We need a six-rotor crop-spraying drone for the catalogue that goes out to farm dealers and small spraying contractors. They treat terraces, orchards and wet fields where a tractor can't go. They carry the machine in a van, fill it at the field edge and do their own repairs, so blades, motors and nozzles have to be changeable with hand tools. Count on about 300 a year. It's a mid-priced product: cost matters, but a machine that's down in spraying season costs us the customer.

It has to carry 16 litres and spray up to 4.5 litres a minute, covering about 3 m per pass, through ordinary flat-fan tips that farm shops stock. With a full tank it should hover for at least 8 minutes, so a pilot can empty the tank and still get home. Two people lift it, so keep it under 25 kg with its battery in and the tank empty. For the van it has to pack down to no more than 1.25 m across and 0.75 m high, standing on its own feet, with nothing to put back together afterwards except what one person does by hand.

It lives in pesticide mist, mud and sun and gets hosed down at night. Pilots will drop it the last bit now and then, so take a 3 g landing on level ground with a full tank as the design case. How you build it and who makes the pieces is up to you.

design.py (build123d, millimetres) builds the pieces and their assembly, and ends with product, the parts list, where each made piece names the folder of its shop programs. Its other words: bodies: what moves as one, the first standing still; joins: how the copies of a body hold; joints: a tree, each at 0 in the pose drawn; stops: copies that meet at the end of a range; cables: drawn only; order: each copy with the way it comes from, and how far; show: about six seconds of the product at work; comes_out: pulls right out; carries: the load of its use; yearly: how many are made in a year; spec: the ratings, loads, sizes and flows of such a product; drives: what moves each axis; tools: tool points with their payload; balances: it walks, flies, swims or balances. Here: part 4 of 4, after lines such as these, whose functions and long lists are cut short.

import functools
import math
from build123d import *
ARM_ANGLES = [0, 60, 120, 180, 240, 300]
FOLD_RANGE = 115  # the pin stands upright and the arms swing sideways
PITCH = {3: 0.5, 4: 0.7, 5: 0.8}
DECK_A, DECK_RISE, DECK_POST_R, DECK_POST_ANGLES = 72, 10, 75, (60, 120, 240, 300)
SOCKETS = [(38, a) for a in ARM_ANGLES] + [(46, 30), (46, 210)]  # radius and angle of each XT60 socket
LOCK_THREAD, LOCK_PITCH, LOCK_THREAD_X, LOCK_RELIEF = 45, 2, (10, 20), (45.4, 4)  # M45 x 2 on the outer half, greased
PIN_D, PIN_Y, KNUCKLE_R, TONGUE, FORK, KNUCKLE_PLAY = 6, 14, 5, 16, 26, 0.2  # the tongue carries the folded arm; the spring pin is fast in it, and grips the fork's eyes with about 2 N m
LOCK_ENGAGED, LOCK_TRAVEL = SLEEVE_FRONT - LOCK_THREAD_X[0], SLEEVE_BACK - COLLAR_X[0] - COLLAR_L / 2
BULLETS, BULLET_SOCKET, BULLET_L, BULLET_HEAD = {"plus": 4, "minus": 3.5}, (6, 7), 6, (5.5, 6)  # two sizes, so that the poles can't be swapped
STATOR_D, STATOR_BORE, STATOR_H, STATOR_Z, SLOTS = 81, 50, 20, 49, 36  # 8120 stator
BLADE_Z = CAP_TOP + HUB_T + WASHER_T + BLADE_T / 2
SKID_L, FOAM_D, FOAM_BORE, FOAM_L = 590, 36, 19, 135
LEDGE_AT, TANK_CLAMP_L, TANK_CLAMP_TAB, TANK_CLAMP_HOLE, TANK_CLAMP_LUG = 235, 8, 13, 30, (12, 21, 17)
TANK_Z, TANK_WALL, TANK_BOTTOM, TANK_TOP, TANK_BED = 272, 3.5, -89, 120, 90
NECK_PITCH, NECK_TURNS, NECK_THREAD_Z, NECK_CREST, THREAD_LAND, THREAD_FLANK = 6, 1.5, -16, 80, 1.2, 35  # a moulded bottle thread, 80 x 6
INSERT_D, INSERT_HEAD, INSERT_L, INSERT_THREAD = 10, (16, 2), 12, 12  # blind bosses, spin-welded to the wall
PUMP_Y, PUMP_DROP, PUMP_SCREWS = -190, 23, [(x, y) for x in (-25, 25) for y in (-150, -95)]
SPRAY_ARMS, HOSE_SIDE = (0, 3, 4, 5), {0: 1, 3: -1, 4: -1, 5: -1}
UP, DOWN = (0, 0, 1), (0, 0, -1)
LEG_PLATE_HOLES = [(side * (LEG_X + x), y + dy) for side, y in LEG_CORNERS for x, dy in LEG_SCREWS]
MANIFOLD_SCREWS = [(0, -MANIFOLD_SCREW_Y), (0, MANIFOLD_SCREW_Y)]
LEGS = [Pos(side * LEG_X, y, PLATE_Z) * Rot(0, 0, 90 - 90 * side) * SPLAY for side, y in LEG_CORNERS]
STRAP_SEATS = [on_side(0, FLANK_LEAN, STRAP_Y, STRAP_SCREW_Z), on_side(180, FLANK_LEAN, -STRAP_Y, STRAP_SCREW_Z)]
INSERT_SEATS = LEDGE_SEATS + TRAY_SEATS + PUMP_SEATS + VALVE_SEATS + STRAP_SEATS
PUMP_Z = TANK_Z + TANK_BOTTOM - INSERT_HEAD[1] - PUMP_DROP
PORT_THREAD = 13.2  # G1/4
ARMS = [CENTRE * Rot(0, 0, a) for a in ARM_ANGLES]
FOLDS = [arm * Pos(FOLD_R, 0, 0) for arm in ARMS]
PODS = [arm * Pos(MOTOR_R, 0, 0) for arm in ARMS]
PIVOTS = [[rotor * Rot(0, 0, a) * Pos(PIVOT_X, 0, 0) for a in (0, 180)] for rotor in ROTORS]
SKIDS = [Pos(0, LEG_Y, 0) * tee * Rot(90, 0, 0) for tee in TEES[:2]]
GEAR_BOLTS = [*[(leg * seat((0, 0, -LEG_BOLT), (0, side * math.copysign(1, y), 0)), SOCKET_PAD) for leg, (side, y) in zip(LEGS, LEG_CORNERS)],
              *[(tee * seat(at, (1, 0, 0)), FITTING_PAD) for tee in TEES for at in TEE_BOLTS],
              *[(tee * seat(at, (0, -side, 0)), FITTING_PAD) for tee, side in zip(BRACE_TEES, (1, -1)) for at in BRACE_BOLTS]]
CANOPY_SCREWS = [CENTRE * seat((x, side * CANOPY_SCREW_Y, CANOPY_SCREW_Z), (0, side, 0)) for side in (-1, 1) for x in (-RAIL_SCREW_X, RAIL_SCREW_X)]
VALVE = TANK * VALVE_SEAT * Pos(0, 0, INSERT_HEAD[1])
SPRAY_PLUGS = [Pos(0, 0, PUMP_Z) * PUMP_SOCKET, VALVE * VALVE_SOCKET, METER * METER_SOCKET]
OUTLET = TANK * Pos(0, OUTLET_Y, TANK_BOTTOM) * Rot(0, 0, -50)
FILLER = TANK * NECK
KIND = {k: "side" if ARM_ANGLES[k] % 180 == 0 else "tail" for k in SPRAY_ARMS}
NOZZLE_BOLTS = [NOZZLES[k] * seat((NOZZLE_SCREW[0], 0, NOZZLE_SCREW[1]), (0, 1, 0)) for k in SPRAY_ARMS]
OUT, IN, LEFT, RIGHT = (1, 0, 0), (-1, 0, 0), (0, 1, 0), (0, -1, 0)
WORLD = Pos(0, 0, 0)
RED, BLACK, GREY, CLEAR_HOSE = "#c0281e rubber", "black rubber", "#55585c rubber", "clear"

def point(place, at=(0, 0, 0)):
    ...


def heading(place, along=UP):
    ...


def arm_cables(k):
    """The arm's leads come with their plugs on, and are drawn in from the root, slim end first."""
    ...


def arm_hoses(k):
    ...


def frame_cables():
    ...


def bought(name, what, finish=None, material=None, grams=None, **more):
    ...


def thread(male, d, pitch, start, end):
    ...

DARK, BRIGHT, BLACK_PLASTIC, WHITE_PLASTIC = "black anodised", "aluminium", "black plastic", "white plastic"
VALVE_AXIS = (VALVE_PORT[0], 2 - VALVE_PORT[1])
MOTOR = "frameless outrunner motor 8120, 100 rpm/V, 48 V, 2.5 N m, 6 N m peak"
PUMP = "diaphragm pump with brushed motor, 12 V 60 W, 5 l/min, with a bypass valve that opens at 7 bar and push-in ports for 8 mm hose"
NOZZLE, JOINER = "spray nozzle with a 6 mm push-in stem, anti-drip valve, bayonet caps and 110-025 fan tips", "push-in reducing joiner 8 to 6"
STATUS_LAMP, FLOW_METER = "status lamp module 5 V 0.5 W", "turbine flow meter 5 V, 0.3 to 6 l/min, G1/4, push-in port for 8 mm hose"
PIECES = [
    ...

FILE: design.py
    bought("Bearing spring", "wave spring washer for bearing 6001, 27.6 x 23 x 0.3, 40 N", "steel", "spring steel", 0.43, flexible=True),
    bought("Bearing inner ring", "BEARING 6001"), bought("Bearing outer ring", "BEARING 6001"),
    bought("Stator", MOTOR, "copper", "steel", 330), bought("Magnet ring", MOTOR, "nickel", "neodymium", 68),
    bought("Circlip", "shaft circlip DIN 471 12 x 1, groove 11.5 x 1.1", "blackened steel", "spring steel", 0.5, flexible=True),
    bought("Blade washer", "stainless shim washer 8.2 x 20 x 0.5", "stainless steel", "stainless steel", 1),
    bought("Blade spring", "stainless disc spring, series C, 16 x 8.2 x 0.4, 0.9 high when free, 150 N", "stainless steel", "stainless spring steel", 0.47, flexible=True),
    bought("Deck spacer", "aluminium round spacer M3 x 10, threaded, outside 6", BRIGHT, "aluminium", 0.6, threads=[thread(False, 3, PITCH[3], (0, 0, 0), (0, 0, DECK_RISE))]),
    bought("Board spacer", "nylon round spacer M3 x 6, plain, outside 6", WHITE_PLASTIC, "PA6", 0.15),
    bought("Strap washer", "large washer 4.3 x 12 x 1", "stainless steel", "stainless steel", 0.8),
    bought("Tank insert", "polyethylene spin-weld boss with a blind, moulded-in stainless M4 insert", WHITE_PLASTIC, "HDPE", 3,
           threads=[thread(False, 4, PITCH[4], (0, 0, INSERT_HEAD[1]), (0, 0, INSERT_HEAD[1] - INSERT_THREAD))]),
    bought("Grommet", "push-in rubber grommet with a tapered lip, bore 8, for a 12 mm hole in a 3 mm panel", BLACK, "rubber", 0.8, flexible=True),
    bought("Cable bush", "flanged rubber cable bush, bore 12, for a 16 hole", BLACK, "rubber", 1), bought("Pod bush", "slit EPDM sealing bush for four leads, for an 18 hole", BLACK, "rubber EPDM", 3),
    bought("Lead tie", "cable tie 2.5 x 100, nylon, 80 N", BLACK_PLASTIC, "PA6", 0.2, flexible=True),
    bought("Vent valve", "silicone duckbill valve for a 6 hole, opening at 3 mbar", RED, "silicone", 0.3),
    bought("Phase sleeve", "silicone sleeving 3.5 x 4.5, 3 long", BLACK, "silicone", 0.02), bought("Mast sleeve", "silicone sleeving 3 x 5, 15 long", BLACK, "silicone", 0.2),
    bought("Boot clip", "stepless ear clamp 22.6, band 7 x 0.6, blackened stainless", "blackened steel", "stainless steel", 2.7),
    bought("Hose tie", "cable tie 3.6 x 200, nylon, 180 N", BLACK_PLASTIC, "PA6", 0.8, flexible=True),
    bought("Power socket", "XT60 board socket, 60 A", "#e8c020 plastic", "PA6", 3.5), bought("Power plug", "XT60 cable plug, 60 A", "#e8c020 plastic", "PA6", 3.5),
    *[bought(f"{pole.capitalize()} socket", f"{d} mm bullet socket for a board, 60 A", "brass", "brass", 1.1) for pole, d in BULLETS.items()],
    *[bought(f"{pole.capitalize()} plug", f"{d} mm right-angle bullet plug with an insulating cap, 60 A", colour, "PA6", 1.6) for (pole, d), colour in zip(BULLETS.items(), ("#c0281e plastic", BLACK_PLASTIC))],
    bought("Phase socket", "board socket with three 4 mm bullet contacts, 80 A", "#e8c020 plastic", "PA6", 3.5), bought("Phase plug", "plug with three hollow 4 mm bullet pins, 80 A", "#e8c020 plastic", "PA6", 4.5),
    *[bought(f"{name} {half}", f"keyed, latching {half} JST GH, {poles} poles", WHITE_PLASTIC, "PA6", 0.1) for name, poles in (("Signal", 3), ("Lamp", 2)) for half in ("socket", "plug")],
    bought("Status plug", "keyed, latching plug JST GH, 4 poles", WHITE_PLASTIC, "PA6", 0.1), bought("Spray plug", "sealed, keyed lead plug, 3 poles, 8 A", BLACK_PLASTIC, "PA6", 1.5),
    bought("Flight controller", "flight controller 5 V 3 W with gyros and barometer", "#3a3d42 paint", "aluminium", 55),
    bought("Power module", "power module, 20 to 60 V in, 5 V 3 A out", "#3a3d42 paint", "aluminium", 28), bought("Receiver", "radio receiver 2.4 GHz, 5 V 1 W", BLACK_PLASTIC, "ABS", 15),
    bought("Pump governor", "pump governor, 20 to 60 V in, 12 V 8 A out, fused, with valve output and flow meter input", "#3a3d42 paint", "aluminium", 35),
    bought("Status lamp", STATUS_LAMP, BLACK_PLASTIC, "ABS", 7), bought("Status window", STATUS_LAMP, "clear", "PC", 0.2),
    bought("Antenna", "satellite antenna with compass, 5 V 0.5 W", WHITE_PLASTIC, "ABS", 38),
    bought("Battery", "hard-cased lithium polymer battery 12S 44.4 V 22 Ah 25 C, with protection circuit and thermistor", "#b9bec6 plastic", "ABS", 6100),
    bought("Battery plug", "anti-spark battery plug with 10 mm contacts, 180 A continuous, 400 A peak", BLACK_PLASTIC, "PA6", 55), bought("Charge plug", "battery's charging and balancing plug", "#8a8d92 plastic", "PA6", 25),
    bought("Battery strap", "hook-and-loop strap 20 x 500", "black fabric", "fabric", 12, flexible=True), bought("Tail strap", "hook-and-loop strap 20 x 500", "black fabric", "fabric", 12, flexible=True),
    bought("Pump", PUMP, BLACK_PLASTIC, "PP", 330), bought("Pump shaft", PUMP, "steel", "steel", 150),
    bought("Outlet", "spin-weld tank outlet with 50-mesh strainer, push-in port for 8 mm hose", WHITE_PLASTIC, "HDPE", 8),
    bought("Valve", "solenoid valve 12 V 5 W, G1/4, push-in port for 8 mm hose", BLACK_PLASTIC, "PP", 85, threads=[thread(False, PORT_THREAD, 1.337, (-23, *VALVE_AXIS), (-12, *VALVE_AXIS))]),
    bought("Union", "union nipple G1/4", WHITE_PLASTIC, "PP", 10, threads=[thread(True, PORT_THREAD, 1.337, (0, 0, a), (0, 0, b)) for a, b in ((0, -9), (32, 41))]),
    bought("Flow meter", FLOW_METER, BLACK_PLASTIC, "PP", 28, threads=[thread(False, PORT_THREAD, 1.337, (0, 0, 0), (-11, 0, 0))]), bought("Meter cover", FLOW_METER, "#8e9bb0 plastic", "PP", 1),
    bought("Manifold", "push-in manifold, 5 ports for 8 mm hose", BLACK_PLASTIC, "PP", 28, threads=[thread(False, 3, PITCH[3], (x, y, 0), (x, y, -7.5)) for x, y in MANIFOLD_SCREWS]),
    bought("Twin nozzle", NOZZLE, BLACK_PLASTIC, "PA6", 38), bought("Single nozzle", NOZZLE, BLACK_PLASTIC, "PA6", 28),
    bought("Nozzle cap", NOZZLE, "#19c08a plastic", "PA6", 4), bought("Nozzle tip", NOZZLE, "#e6d64a plastic", "acetal (POM)", 1.5),
    bought("Hose joiner", JOINER, BLACK_PLASTIC, "PP", 3), bought("Joiner collet", JOINER, "#4a86c8 plastic", "acetal (POM)", 0.4)]


# ================================================================ bodies, joins and joints
def some(name, each, k=0):
    """The copies of a piece that belong to unit k, if each unit has so many."""
    return [f"{name}-{each * k + n + 1}" for n in range(each)]


def one(name, k):
    return f"{name}-{k + 1}"


SIX = range(len(ARM_ANGLES))
HANDS = ["Clockwise blade", "Anticlockwise blade"]


def blades(k):
    return some(HANDS[k % 2], 2, k // 2)


def sprayer(k):
    """Rod, nozzle, caps and tips under arm k."""
    n, twin = SPRAY_ARMS.index(k), KIND[k] == "side"
    outlets = [2 * n, 2 * n + 1] if twin else [n + 2]
    return one("Long rod" if twin else "Short rod", n % 2), one("Twin nozzle" if twin else "Single nozzle", n % 2), [one("Nozzle cap", i) for i in outlets], [one("Nozzle tip", i) for i in outlets]


ESC_SOCKETS, ESC_PLUGS = [[f"{name} {half}" for name in ("Plus", "Minus", "Signal", "Lamp", "Phase")] for half in ("socket", "plug")]


def arm_body(k):
    counts = {"Outer hinge": 1, "Hinge pin": 1, "Outer tube": 1, "Pod housing": 1, "Pinch screw": 3, "Pod bush": 1, "Thermal pad": 1, "Speed controller": 1, "Controller screw": 4, "Pod lid": 1, "Lid screw": 4,
              "Lamp lens": 1, "Lamp board": 1, "Motor base": 1, "Motor screw": 4, "Phase sleeve": 3, "Stator": 1, "Bearing outer ring": 2,
              **dict.fromkeys(["Pod pin", "Lid seal", "Bearing spring", *ESC_SOCKETS, *ESC_PLUGS], 1)}
    copies = [c for name, each in counts.items() for c in some(name, each, k)] + [one(name, 2 * k + 1) for name in ("Cable bush", "Collar", "Collar screw", "Cross bolt", "Cross nut")]
    if k in SPRAY_ARMS:
        n, (lance, nozzle, caps, tips) = SPRAY_ARMS.index(k), sprayer(k)
        copies += [lance, nozzle, *caps, *tips, one("Rod foot", n), one("Rod boot", n), *some("Boot clip", 2, n), *some("Foot screw", 2, n), one("Nozzle screw", n), one("Nozzle nut", n),
                   one("Hose joiner", n), *some("Joiner collet", 2, n), one("Hose tie", 2 * n + 1)]
    return copies


def rotor_body(k):
    counts = {"Motor shaft": 1, "Circlip": 1, "Bell cap": 1, "Flux ring": 1, "Magnet ring": 1, "Bearing inner ring": 2, "Hub": 1, "Hub screw": 4, "Hub plate": 1,
              "Pivot bush": 2, "Pivot screw": 2, "Blade washer": 4, "Blade spring": 2}
    return [c for name, each in counts.items() for c in some(name, each, k)]


def arm_joins(k):
    pairs = [("Hinge pin", "Outer hinge", "press"), ("Inner hinge", "Inner arm", "clamp"), ("Outer hinge", "Outer tube", "clamp"), ("Pod housing", "Outer tube", "clamp"),
             ("Lamp lens", "Pod housing", "glue"), ("Lamp board", "Lamp lens", "glue"), ("Stator", "Motor base", "glue"), ("Magnet ring", "Flux ring", "glue"),
             ("Flux ring", "Bell cap", "glue"), ("Thermal pad", "Pod housing", "glue"), ("Pod bush", "Pod housing", "glue"), ("Motor shaft", "Bell cap", "press"),
             ("Pod pin", "Pod housing", "press"), ("Phase plug", "Pod lid", "glue"), ("Motor base", "Pod lid", "glue"),
             *[(socket, "Speed controller", "solder") for socket in ESC_SOCKETS], *[(plug, socket, "press") for plug, socket in zip(ESC_PLUGS, ESC_SOCKETS)]]
    joins = [[one(a, k), one(b, k), how] for a, b, how in pairs]
    joins += [[one("Bearing outer ring", 2 * k), one("Motor base", k), "press"], *[[ring, one("Motor shaft", k), "press"] for ring in some("Bearing inner ring", 2, k)]]
    joins += [[copy, one(half, k), how] for name, how in (("Collar", "clamp"), ("Cable bush", "glue")) for copy, half in zip(some(name, 2, k), ("Inner hinge", "Outer hinge"))]
    joins += [[sleeve, one("Motor base", k), "glue"] for sleeve in some("Phase sleeve", 3, k)]
    if k in SPRAY_ARMS:
        n, (lance, nozzle, _, _) = SPRAY_ARMS.index(k), sprayer(k)
        joins += [*[[one("Rod boot", n), other, "clamp"] for other in (one("Rod foot", n), lance)], *[[clip, one("Rod boot", n), "clamp"] for clip in some("Boot clip", 2, n)], [nozzle, lance, "clamp"]]
        joins += [[tie, one(tube, k), "tie"] for tie, tube in zip(some("Hose tie", 2, n), ("Inner arm", "Outer tube"))]
    return joins


MODULES = ["Flight controller-1", "Power module-1", "Receiver-1", "Pump governor-1"]
FRAME_JOINS = [
    *[[socket, "Distribution board-1", "solder"] for socket in some("Power socket", len(SOCKETS))], *[[one("Power plug", n), one("Power socket", n), "press"] for n in range(len(SOCKETS))],
    *[[one("Foam pad", n), other, "glue"] for n, unit in enumerate(MODULES) for other in (unit, "Top plate-1" if n else "Deck-1")],
    *[[one("Grommet", n), "Bottom plate-1" if n < 4 else "Top plate-1", "snap"] for n in range(6)],
    ["Status lamp-1", "Canopy-1", "glue"], ["Mast-1", "Mast foot-1", "glue"], ["Mast sleeve-1", "Mast foot-1", "glue"], ["Antenna-1", "Mast-1", "glue"],
    *[[one("Skid sleeve", n), one("Skid", n // 2), "press"] for n in range(4)], *[[one("Tank clamp", n), one("Leg", n), "clamp"] for n in range(4)],
    *[[insert, "Tank-1", "weld"] for insert in some("Tank insert", len(INSERT_SEATS))], ["Outlet-1", "Tank-1", "weld"], ["Battery plug-1", "Battery-1", "press"],
    *[[one("Leg pin", n), one("Leg", n), "press"] for n in range(4)], ["Status plug-1", MODULES[0], "press"],
    *[[plug, unit, "press"] for plug, unit in zip(some("Spray plug", 3), ("Pump-1", "Valve-1", "Flow meter-1"))],
    *[[strip, "Battery tray-1", "glue"] for strip in (*some("Battery cushion", 2), "Battery buffer-1")], ["Tail strap-1", "Leg-1", "tie"], ["Tail strap-1", "Leg-2", "tie"]]

UNSCREWED = -360 * LOCK_ENGAGED / LOCK_PITCH  # four turns free the sleeve, and it then slides back to the collar
NEIGHBOUR_FOLD, PACKED_FOLD = 100, 110  # an arm folds this far beside an open one, and further once all are folded
BLADE_SWING, BLADE_STOW, ROTOR_RPM, PUMP_RPM, FULL_THRUST = 99, 72, 4150, 3000, 150


def stowed(*rotors, angle=BLADE_STOW):
    """Both blades of these rotors laid back along their arm."""
    return {f"blade {n}{side}": way * angle for n in rotors for side, way in (("a", 1), ("b", -1))}


def arm_joints(k):
    n, next_n = k + 1, (k + 1) % len(ARM_ANGLES) + 1
    return [{"name": f"lock {n}", "type": "turn-slide", "on": "frame", "moves": f"sleeve {n}", "at": point(FOLDS[k]), "axis": heading(FOLDS[k], OUT),
             "range": {"slide": [-LOCK_TRAVEL, 0], "turn": [UNSCREWED, 0]}, "holds_by": [one("Lock ring", k), one("Inner hinge", k)]},
            {"name": f"fold {n}", "type": "hinge", "on": "frame", "moves": f"arm {n}", "at": point(FOLDS[k], (0, PIN_Y, 0)), "axis": UP, "range": [0, FOLD_RANGE],
             "after": {f"lock {n}.slide": -LOCK_TRAVEL, f"lock {next_n}.slide": -LOCK_TRAVEL, f"fold {next_n}": NEIGHBOUR_FOLD, **stowed(n, next_n)},
             "holds_by": [one("Hinge pin", k), one("Inner hinge", k)]},  # the sleeve locks the arm open; folded, its pin holds it against 5 N at the pod, or a tilt of 18 degrees
            {"name": f"rotor {n}", "type": "hinge", "on": f"arm {n}", "moves": f"rotor {n}", "at": point(PODS[k], (0, 0, STATOR_Z)), "axis": UP if k % 2 else DOWN},
            *[{"name": f"blade {n}{side}", "type": "hinge", "on": f"rotor {n}", "moves": f"blade {n}{side}", "at": point(pivot, (0, 0, BLADE_Z)), "axis": UP, "range": [-BLADE_SWING, BLADE_SWING],
               "holds_by": [washer, blade]}  # pressed together by the disc spring
              for side, pivot, blade, washer in zip("ab", PIVOTS[k], blades(k), some("Blade washer", 4, k)[1::2])]]


# ================================================================ order of assembly
def put(copies, way=UP, travel=30, place=WORLD):
    return {"put": [copies] if isinstance(copies, str) else list(copies), "from": heading(place, way), "travel": travel}


def each(name, places, way=UP, travel=30, first=0):
    """One step for each copy, which comes along its own axis."""
    return [put(one(name, first + n), way, travel, at) for n, at in enumerate(places)]


def bolted(which):
    return [put(one(name, n), way, travel, GEAR_BOLTS[n][0]) for n in which for name, way, travel in (("Gear bolt", UP, 40), ("Gear nut", DOWN, 12))]


def gear_steps():
    return [{"put": ["Brace-1"]}, put("Brace tee-1", OUT, 40), put("Brace tee-2", IN, 40), *each("Leg", LEGS[:2], UP, 90), *each("Skid tee", LEGS[:2], DOWN, 40),
            put(some("Skid", 2), RIGHT, 400), put(some("Skid tee", 2, 1), LEFT, 280), *each("Leg", LEGS[2:], UP, 40, 2), *bolted(range(4, len(GEAR_BOLTS))),
            *[put(one("Skid sleeve", n), UP if n % 2 else DOWN, FOAM_L + 5, SKIDS[n // 2]) for n in range(4)],
            *each("Leg pin", LEGS, RIGHT, 30), *each("Tank clamp", LEGS, UP, LEDGE_AT + 10), *each("Leg socket", LEGS, UP, 50), *bolted(range(4))]


def motor_steps(k):
    """The upper bearing is pressed on by its inner ring, the lower one in by its outer ring; a tube backs the lower inner ring while the shaft goes through."""
    lower, upper = [[one(name, 2 * k + n) for name in ("Bearing outer ring", "Bearing inner ring")] for n in (0, 1)]
    bell = [{"put": [one("Bell cap", k)]}, put(one("Motor shaft", k), UP, 50), put(one("Flux ring", k), DOWN, 40), put(one("Magnet ring", k), DOWN, 40), put(upper, DOWN, 35)]
    return [{"put": [one("Motor base", k)]}, put(lower, DOWN, 15), put(one("Bearing spring", k), UP, 15), put(one("Stator", k)), put(some("Phase sleeve", 3, k), DOWN, 10),
            {"group": f"bell {k + 1}", "steps": bell}, put(f"@bell {k + 1}", UP, 45), put(one("Circlip", k), DOWN, 10),
            put(one("Pod lid", k), DOWN, 10), put(one("Phase plug", k), DOWN, 10), put(some("Motor screw", 4, k), DOWN, 20)]


def arm_steps(k):
    step = functools.partial(put, place=ARMS[k])
    inner, outer = some("Collar", 2, k)
    sockets, (plus, minus, signal, lamp, _) = [[one(name, k) for name in names] for names in (ESC_SOCKETS, ESC_PLUGS)]
    return [{"put": [one("Inner hinge", k)]}, step(one("Outer hinge", k), OUT, 20), step(one("Hinge pin", k), UP, 40),
            {"group": f"sleeve {k + 1}", "steps": [{"put": [one("Lock sleeve", k)]}, step(one("Lock ring", k), IN, 10)]}, step(f"@sleeve {k + 1}", IN, 110),
            step(one("Cable bush", 2 * k), IN, 80), step(one("Cable bush", 2 * k + 1), OUT, 45),
            step(inner, IN, 20), step(one("Inner arm", k), IN, 65), step(outer, OUT, 20), step(one("Outer tube", k), OUT, 45),
            step(some("Cross bolt", 2, k), RIGHT, 55), step(some("Cross nut", 2, k), LEFT, 12), step(some("Collar screw", 2, k), RIGHT, 20),
            {"group": f"housing {k + 1}", "steps": [{"put": [one("Pod housing", k)]}, step(one("Pod pin", k), DOWN, 10)]}, step(f"@housing {k + 1}", OUT, 110), step(some("Pinch screw", 3, k), LEFT, 25),
            {"group": f"lamp {k + 1}", "steps": [{"put": [one("Lamp lens", k)]}, step(one("Lamp board", k), IN, 10)]}, step(f"@lamp {k + 1}", OUT, 15), step(one("Pod bush", k)), step(one("Thermal pad", k)),
            {"group": f"controller {k + 1}", "steps": [{"put": [one("Speed controller", k)]}, step(sockets, UP, 10)]}, step(f"@controller {k + 1}"), step(some("Controller screw", 4, k)),
            step([plus, minus], UP, 15), step([signal, lamp], OUT, 6), step(one("Lid seal", k), UP, 10),
            {"group": f"motor {k + 1}", "steps": motor_steps(k)}, step(f"@motor {k + 1}", UP, 15), step(some("Lid screw", 4, k), DOWN, 30)]


def tank_steps():
    return [{"put": ["Tank-1"]}, *each("Tank insert", INSERT_SEATS, UP, 20), put("Outlet-1", DOWN, 35), put("Battery tray-1", UP, 40), put(some("Tray screw", 4)),
            put(some("Battery cushion", 2)), put("Battery buffer-1", RIGHT), put(["Pump-1", "Pump shaft-1"], DOWN), put(some("Pump screw", 4), DOWN, 16),
            {"group": "valve", "steps": [{"put": ["Valve-1"]}, put("Union-1", IN, 15), put(["Flow meter-1", "Meter cover-1"], IN, 15)]}, put("@valve", UP, 30, VALVE), put(some("Valve screw", 2), UP, 20, VALVE)]


def nozzle_steps(k):
    n, (lance, nozzle, caps, tips) = SPRAY_ARMS.index(k), sprayer(k)
    return [put(one("Rod foot", n), DOWN), put(some("Foot screw", 2, n), DOWN, 20), put(one("Rod boot", n), DOWN), put(lance, DOWN), put(some("Boot clip", 2, n), DOWN, 150), put([nozzle, *caps, *tips], DOWN, 55),
            put(one("Nozzle screw", n), UP, 20, NOZZLE_BOLTS[n]), put(one("Nozzle nut", n), DOWN, 10, NOZZLE_BOLTS[n]),
            put([one("Hose joiner", n), *some("Joiner collet", 2, n)], UP, 20, ARMS[k] * Rot(90, 0, 0)), *[{"put": [tie], "in_place": "tied"} for tie in some("Hose tie", 2, n)]]


def propeller_steps(k):
    washers = some("Blade washer", 4, k)
    return [put(one("Hub", k)), put(some("Hub screw", 4, k)), put(washers[0::2]), put(blades(k)), put(washers[1::2]), put(some("Blade spring", 2, k)),
            put(one("Hub plate", k)), put(some("Pivot bush", 2, k)), put(some("Pivot screw", 2, k))]


ORDER = [
    *gear_steps(), put("Bottom plate-1"), put(some("Leg screw", len(LEG_PLATE_HOLES))), put(some("Grommet", 4), UP, 10), {"put": some("Lead tie", 2), "in_place": "tied"},
    put("Manifold-1", DOWN), put(some("Manifold screw", 2)), put(some("Board spacer", 4)),
    {"group": "board", "steps": [{"put": ["Distribution board-1"]}, put(some("Power socket", len(SOCKETS)))]}, put("@board"), put(some("Board screw", 4)), put(some("Board nut", 4), DOWN, 12),
    put(some("Canopy rail", 2)), put(some("Rail screw", 4), DOWN, 15), put("Mast foot-1"), put("Mast nut-1", DOWN, 12), put("Mast sleeve-1", DOWN, 18),
    *[step for k in SIX for step in ({"group": f"arm {k + 1}", "steps": arm_steps(k)}, put(f"@arm {k + 1}", UP, 60))],
    put(some("Root spacer", 24), UP, 50), put(some("Lower root screw", 24), DOWN, 14), put(some("Power plug", len(SOCKETS))),
    {"group": "top plate", "steps": [{"put": ["Top plate-1"]}, put(some("Grommet", 2, 2), UP, 10), put(some("Deck spacer", 4)), put(some("Lower deck screw", 4), DOWN, 12)]},
    put("@top plate"), put(some("Upper root screw", 24)), put("Deck-1"), put(some("Upper deck screw", 4)), put(some("Foam pad", 4)), put(MODULES),
    {"group": "tank", "steps": tank_steps()}, put("@tank", RIGHT, 450), *each("Tank screw", LEGS, UP, 18),
    *[put(one("Clamp screw", n), RIGHT, 18, leg) for n, leg in enumerate(LEGS)], *each("Spray plug", SPRAY_PLUGS, UP, 8),
    {"group": "filler cap", "steps": [{"put": ["Tank cap-1"]}, put("Cap gasket-1", DOWN), put("Vent valve-1", UP, 12)]}, {**put("@filler cap", UP, 30), "lead": NECK_PITCH, "at": point(FILLER)},
    *[step for k in SPRAY_ARMS for step in nozzle_steps(k)], put("Status plug-1", RIGHT, 8),
    {"group": "canopy", "steps": [{"put": ["Canopy-1"]}, put(["Status lamp-1", "Status window-1"], RIGHT, 15)]}, put("@canopy", UP, 90), *each("Canopy screw", CANOPY_SCREWS, UP, 15),
    put("Mast-1"), put("Antenna-1"), *[step for k in SIX for step in propeller_steps(k)],
    put("Battery-1", RIGHT, 260), put("Charge plug-1", OUT), {"put": ["Battery strap-1"], "in_place": "tied"}, *each("Strap washer", STRAP_SEATS, UP, 6), *each("Strap screw", STRAP_SEATS, UP, 12),
    {"put": ["Tail strap-1"], "in_place": "tied"}, put("Battery plug-1", UP, 12)]


def all_six(joint, value):
    return {f"{joint} {k + 1}": value for k in SIX}


def all_locks(turn, slide):
    return {f"lock {k + 1}.{way}": value for k in SIX for way, value in (("turn", turn), ("slide", slide))}


product = {
    "name": "Six-rotor crop spraying drone, 16 litres",
    "yearly": 300,
    "pieces": {name: entry for piece in PIECES for name, entry in piece.items()},
    "bodies": {"frame": ["Bottom plate-1"], "pump shaft": ["Pump shaft-1"], "filler cap": ["Tank cap-1", "Cap gasket-1", "Vent valve-1"],
               **{f"sleeve {k + 1}": [one("Lock sleeve", k), one("Lock ring", k)] for k in SIX}, **{f"arm {k + 1}": arm_body(k) for k in SIX}, **{f"rotor {k + 1}": rotor_body(k) for k in SIX},
               **{f"blade {k + 1}{side}": [blade] for k in SIX for side, blade in zip("ab", blades(k))}},
    "joins": [*FRAME_JOINS, *[join for k in SIX for join in arm_joins(k)], *[[seal, "Tank cap-1", "press"] for seal in ("Cap gasket-1", "Vent valve-1")]],
    "joints": [*[joint for k in SIX for joint in arm_joints(k)],
               {"name": "pump", "type": "hinge", "on": "frame", "moves": "pump shaft", "at": [0, PUMP_Y + 50, PUMP_Z], "axis": LEFT},
               {"name": "filler cap", "type": "screw", "on": "frame", "moves": "filler cap", "at": point(FILLER), "axis": UP, "pitch": NECK_PITCH, "range": [0, 360 * (NECK_TURNS + 2)], "comes_out": True}],
    "stops": [*[{"joint": f"fold {k + 1}", "at": at, "between": [one("Outer hinge", k), one("Inner hinge", k)]} for k in SIX for at in (0, FOLD_RANGE)],
              *[{"joint": f"lock {k + 1}.slide", "at": at, "between": [one("Lock sleeve", k), other]} for k in SIX for at, other in ((0, one("Inner hinge", k)), (-LOCK_TRAVEL, one("Collar", 2 * k)))],
              *[{"joint": f"blade {k + 1}{side}", "at": at, "between": [blade, one("Hub", k)]} for k in SIX for side, blade in zip("ab", blades(k)) for at in (-BLADE_SWING, BLADE_SWING)]],
    "drives": [*[{"joint": f"rotor {k + 1}", "by": [one("Stator", k), one("Magnet ring", k)], "rated": 2.5, "peak": 6, "speed": 6 * ROTOR_RPM} for k in SIX],
               {"joint": "pump", "by": ["Pump-1", "Pump shaft-1"], "rated": 0.15, "peak": 0.4, "speed": 6 * PUMP_RPM}],
    "tools": [{"on": "Tank-1", "at": [0, 0, TANK_Z], "payload_kg": 16}],
    "balances": True,
    # Supply rails, and what hangs on them:
    #   44.4 V, 114 A hovering and 330 A for seconds: battery (its protection circuit is the fuse), 400 A anti-spark plug (the isolator), two 16 mm2 leads, distribution board.
    #     Each motor: XT60 plug, a red and a black 12 AWG lead through the arm (19 A; the controller limits it to 55 A), bullet plugs, speed controller in the pod, phase plug, stator.
    #     The rotor's angle is read from the phases; there is no encoder and no brake.
    #   12 V, 8 A: pump governor, from its own XT60 plug. Two-core leads to the pump (5 A) and the valve (0.4 A), a three-core lead to the flow meter; each plugs into its unit.
    #     The governor runs the pump only while the valve is open. Six tips pass 3.4 l/min at 1 bar and 5 l/min at 2.1; the pump's bypass opens at 7.
    #   5 V, 3 A: power module, from its own XT60 plug, to the flight controller, and from there by four-core leads to receiver, antenna, status lamp and governor.
    #     Each speed controller takes its throttle by a three-core lead from the flight controller, and feeds its pod's lamp board by a two-core lead.
    #   Stopping: the radio disarms the motors, as does a lost link; pulling the battery plug cuts everything.
    "cables": [*frame_cables(), *[c for k in SIX for c in arm_cables(k)], *[c for k in SPRAY_ARMS for c in arm_hoses(k)]],
    "order": ORDER,
    "show": [{"light": True, "seconds": 0.2}, {"move": {**all_six("rotor", 1440), "pump": 1440}, "seconds": 2.4, "steady": True},
             {"move": {**all_locks(UNSCREWED, -LOCK_ENGAGED), **stowed(*range(1, 7))}, "seconds": 0.7}, {"move": all_locks(UNSCREWED, -LOCK_TRAVEL), "seconds": 0.3},
             {"move": all_six("fold", PACKED_FOLD), "seconds": 1.1}, {"move": all_six("fold", 0), "seconds": 1},
             {"move": all_locks(UNSCREWED, -LOCK_ENGAGED), "seconds": 0.3}, {"move": {**all_locks(0, 0), **stowed(*range(1, 7), angle=0)}, "seconds": 0.6}],
    "carries": [{"on": ["Tank-1"], "newtons": 160}],
    "spec": {"grams": 23600, "volts": 44.4, "watts": 5080,
             "loads": [{"on": "Hub-1", "newtons": FULL_THRUST, "way": UP}],
             "flows": [{"of": "water", "bar": 0, "in": point(FILLER, (0, 0, -5)), "out": point(OUTLET, (22, 0, -14)), "bore": 4}]},
}
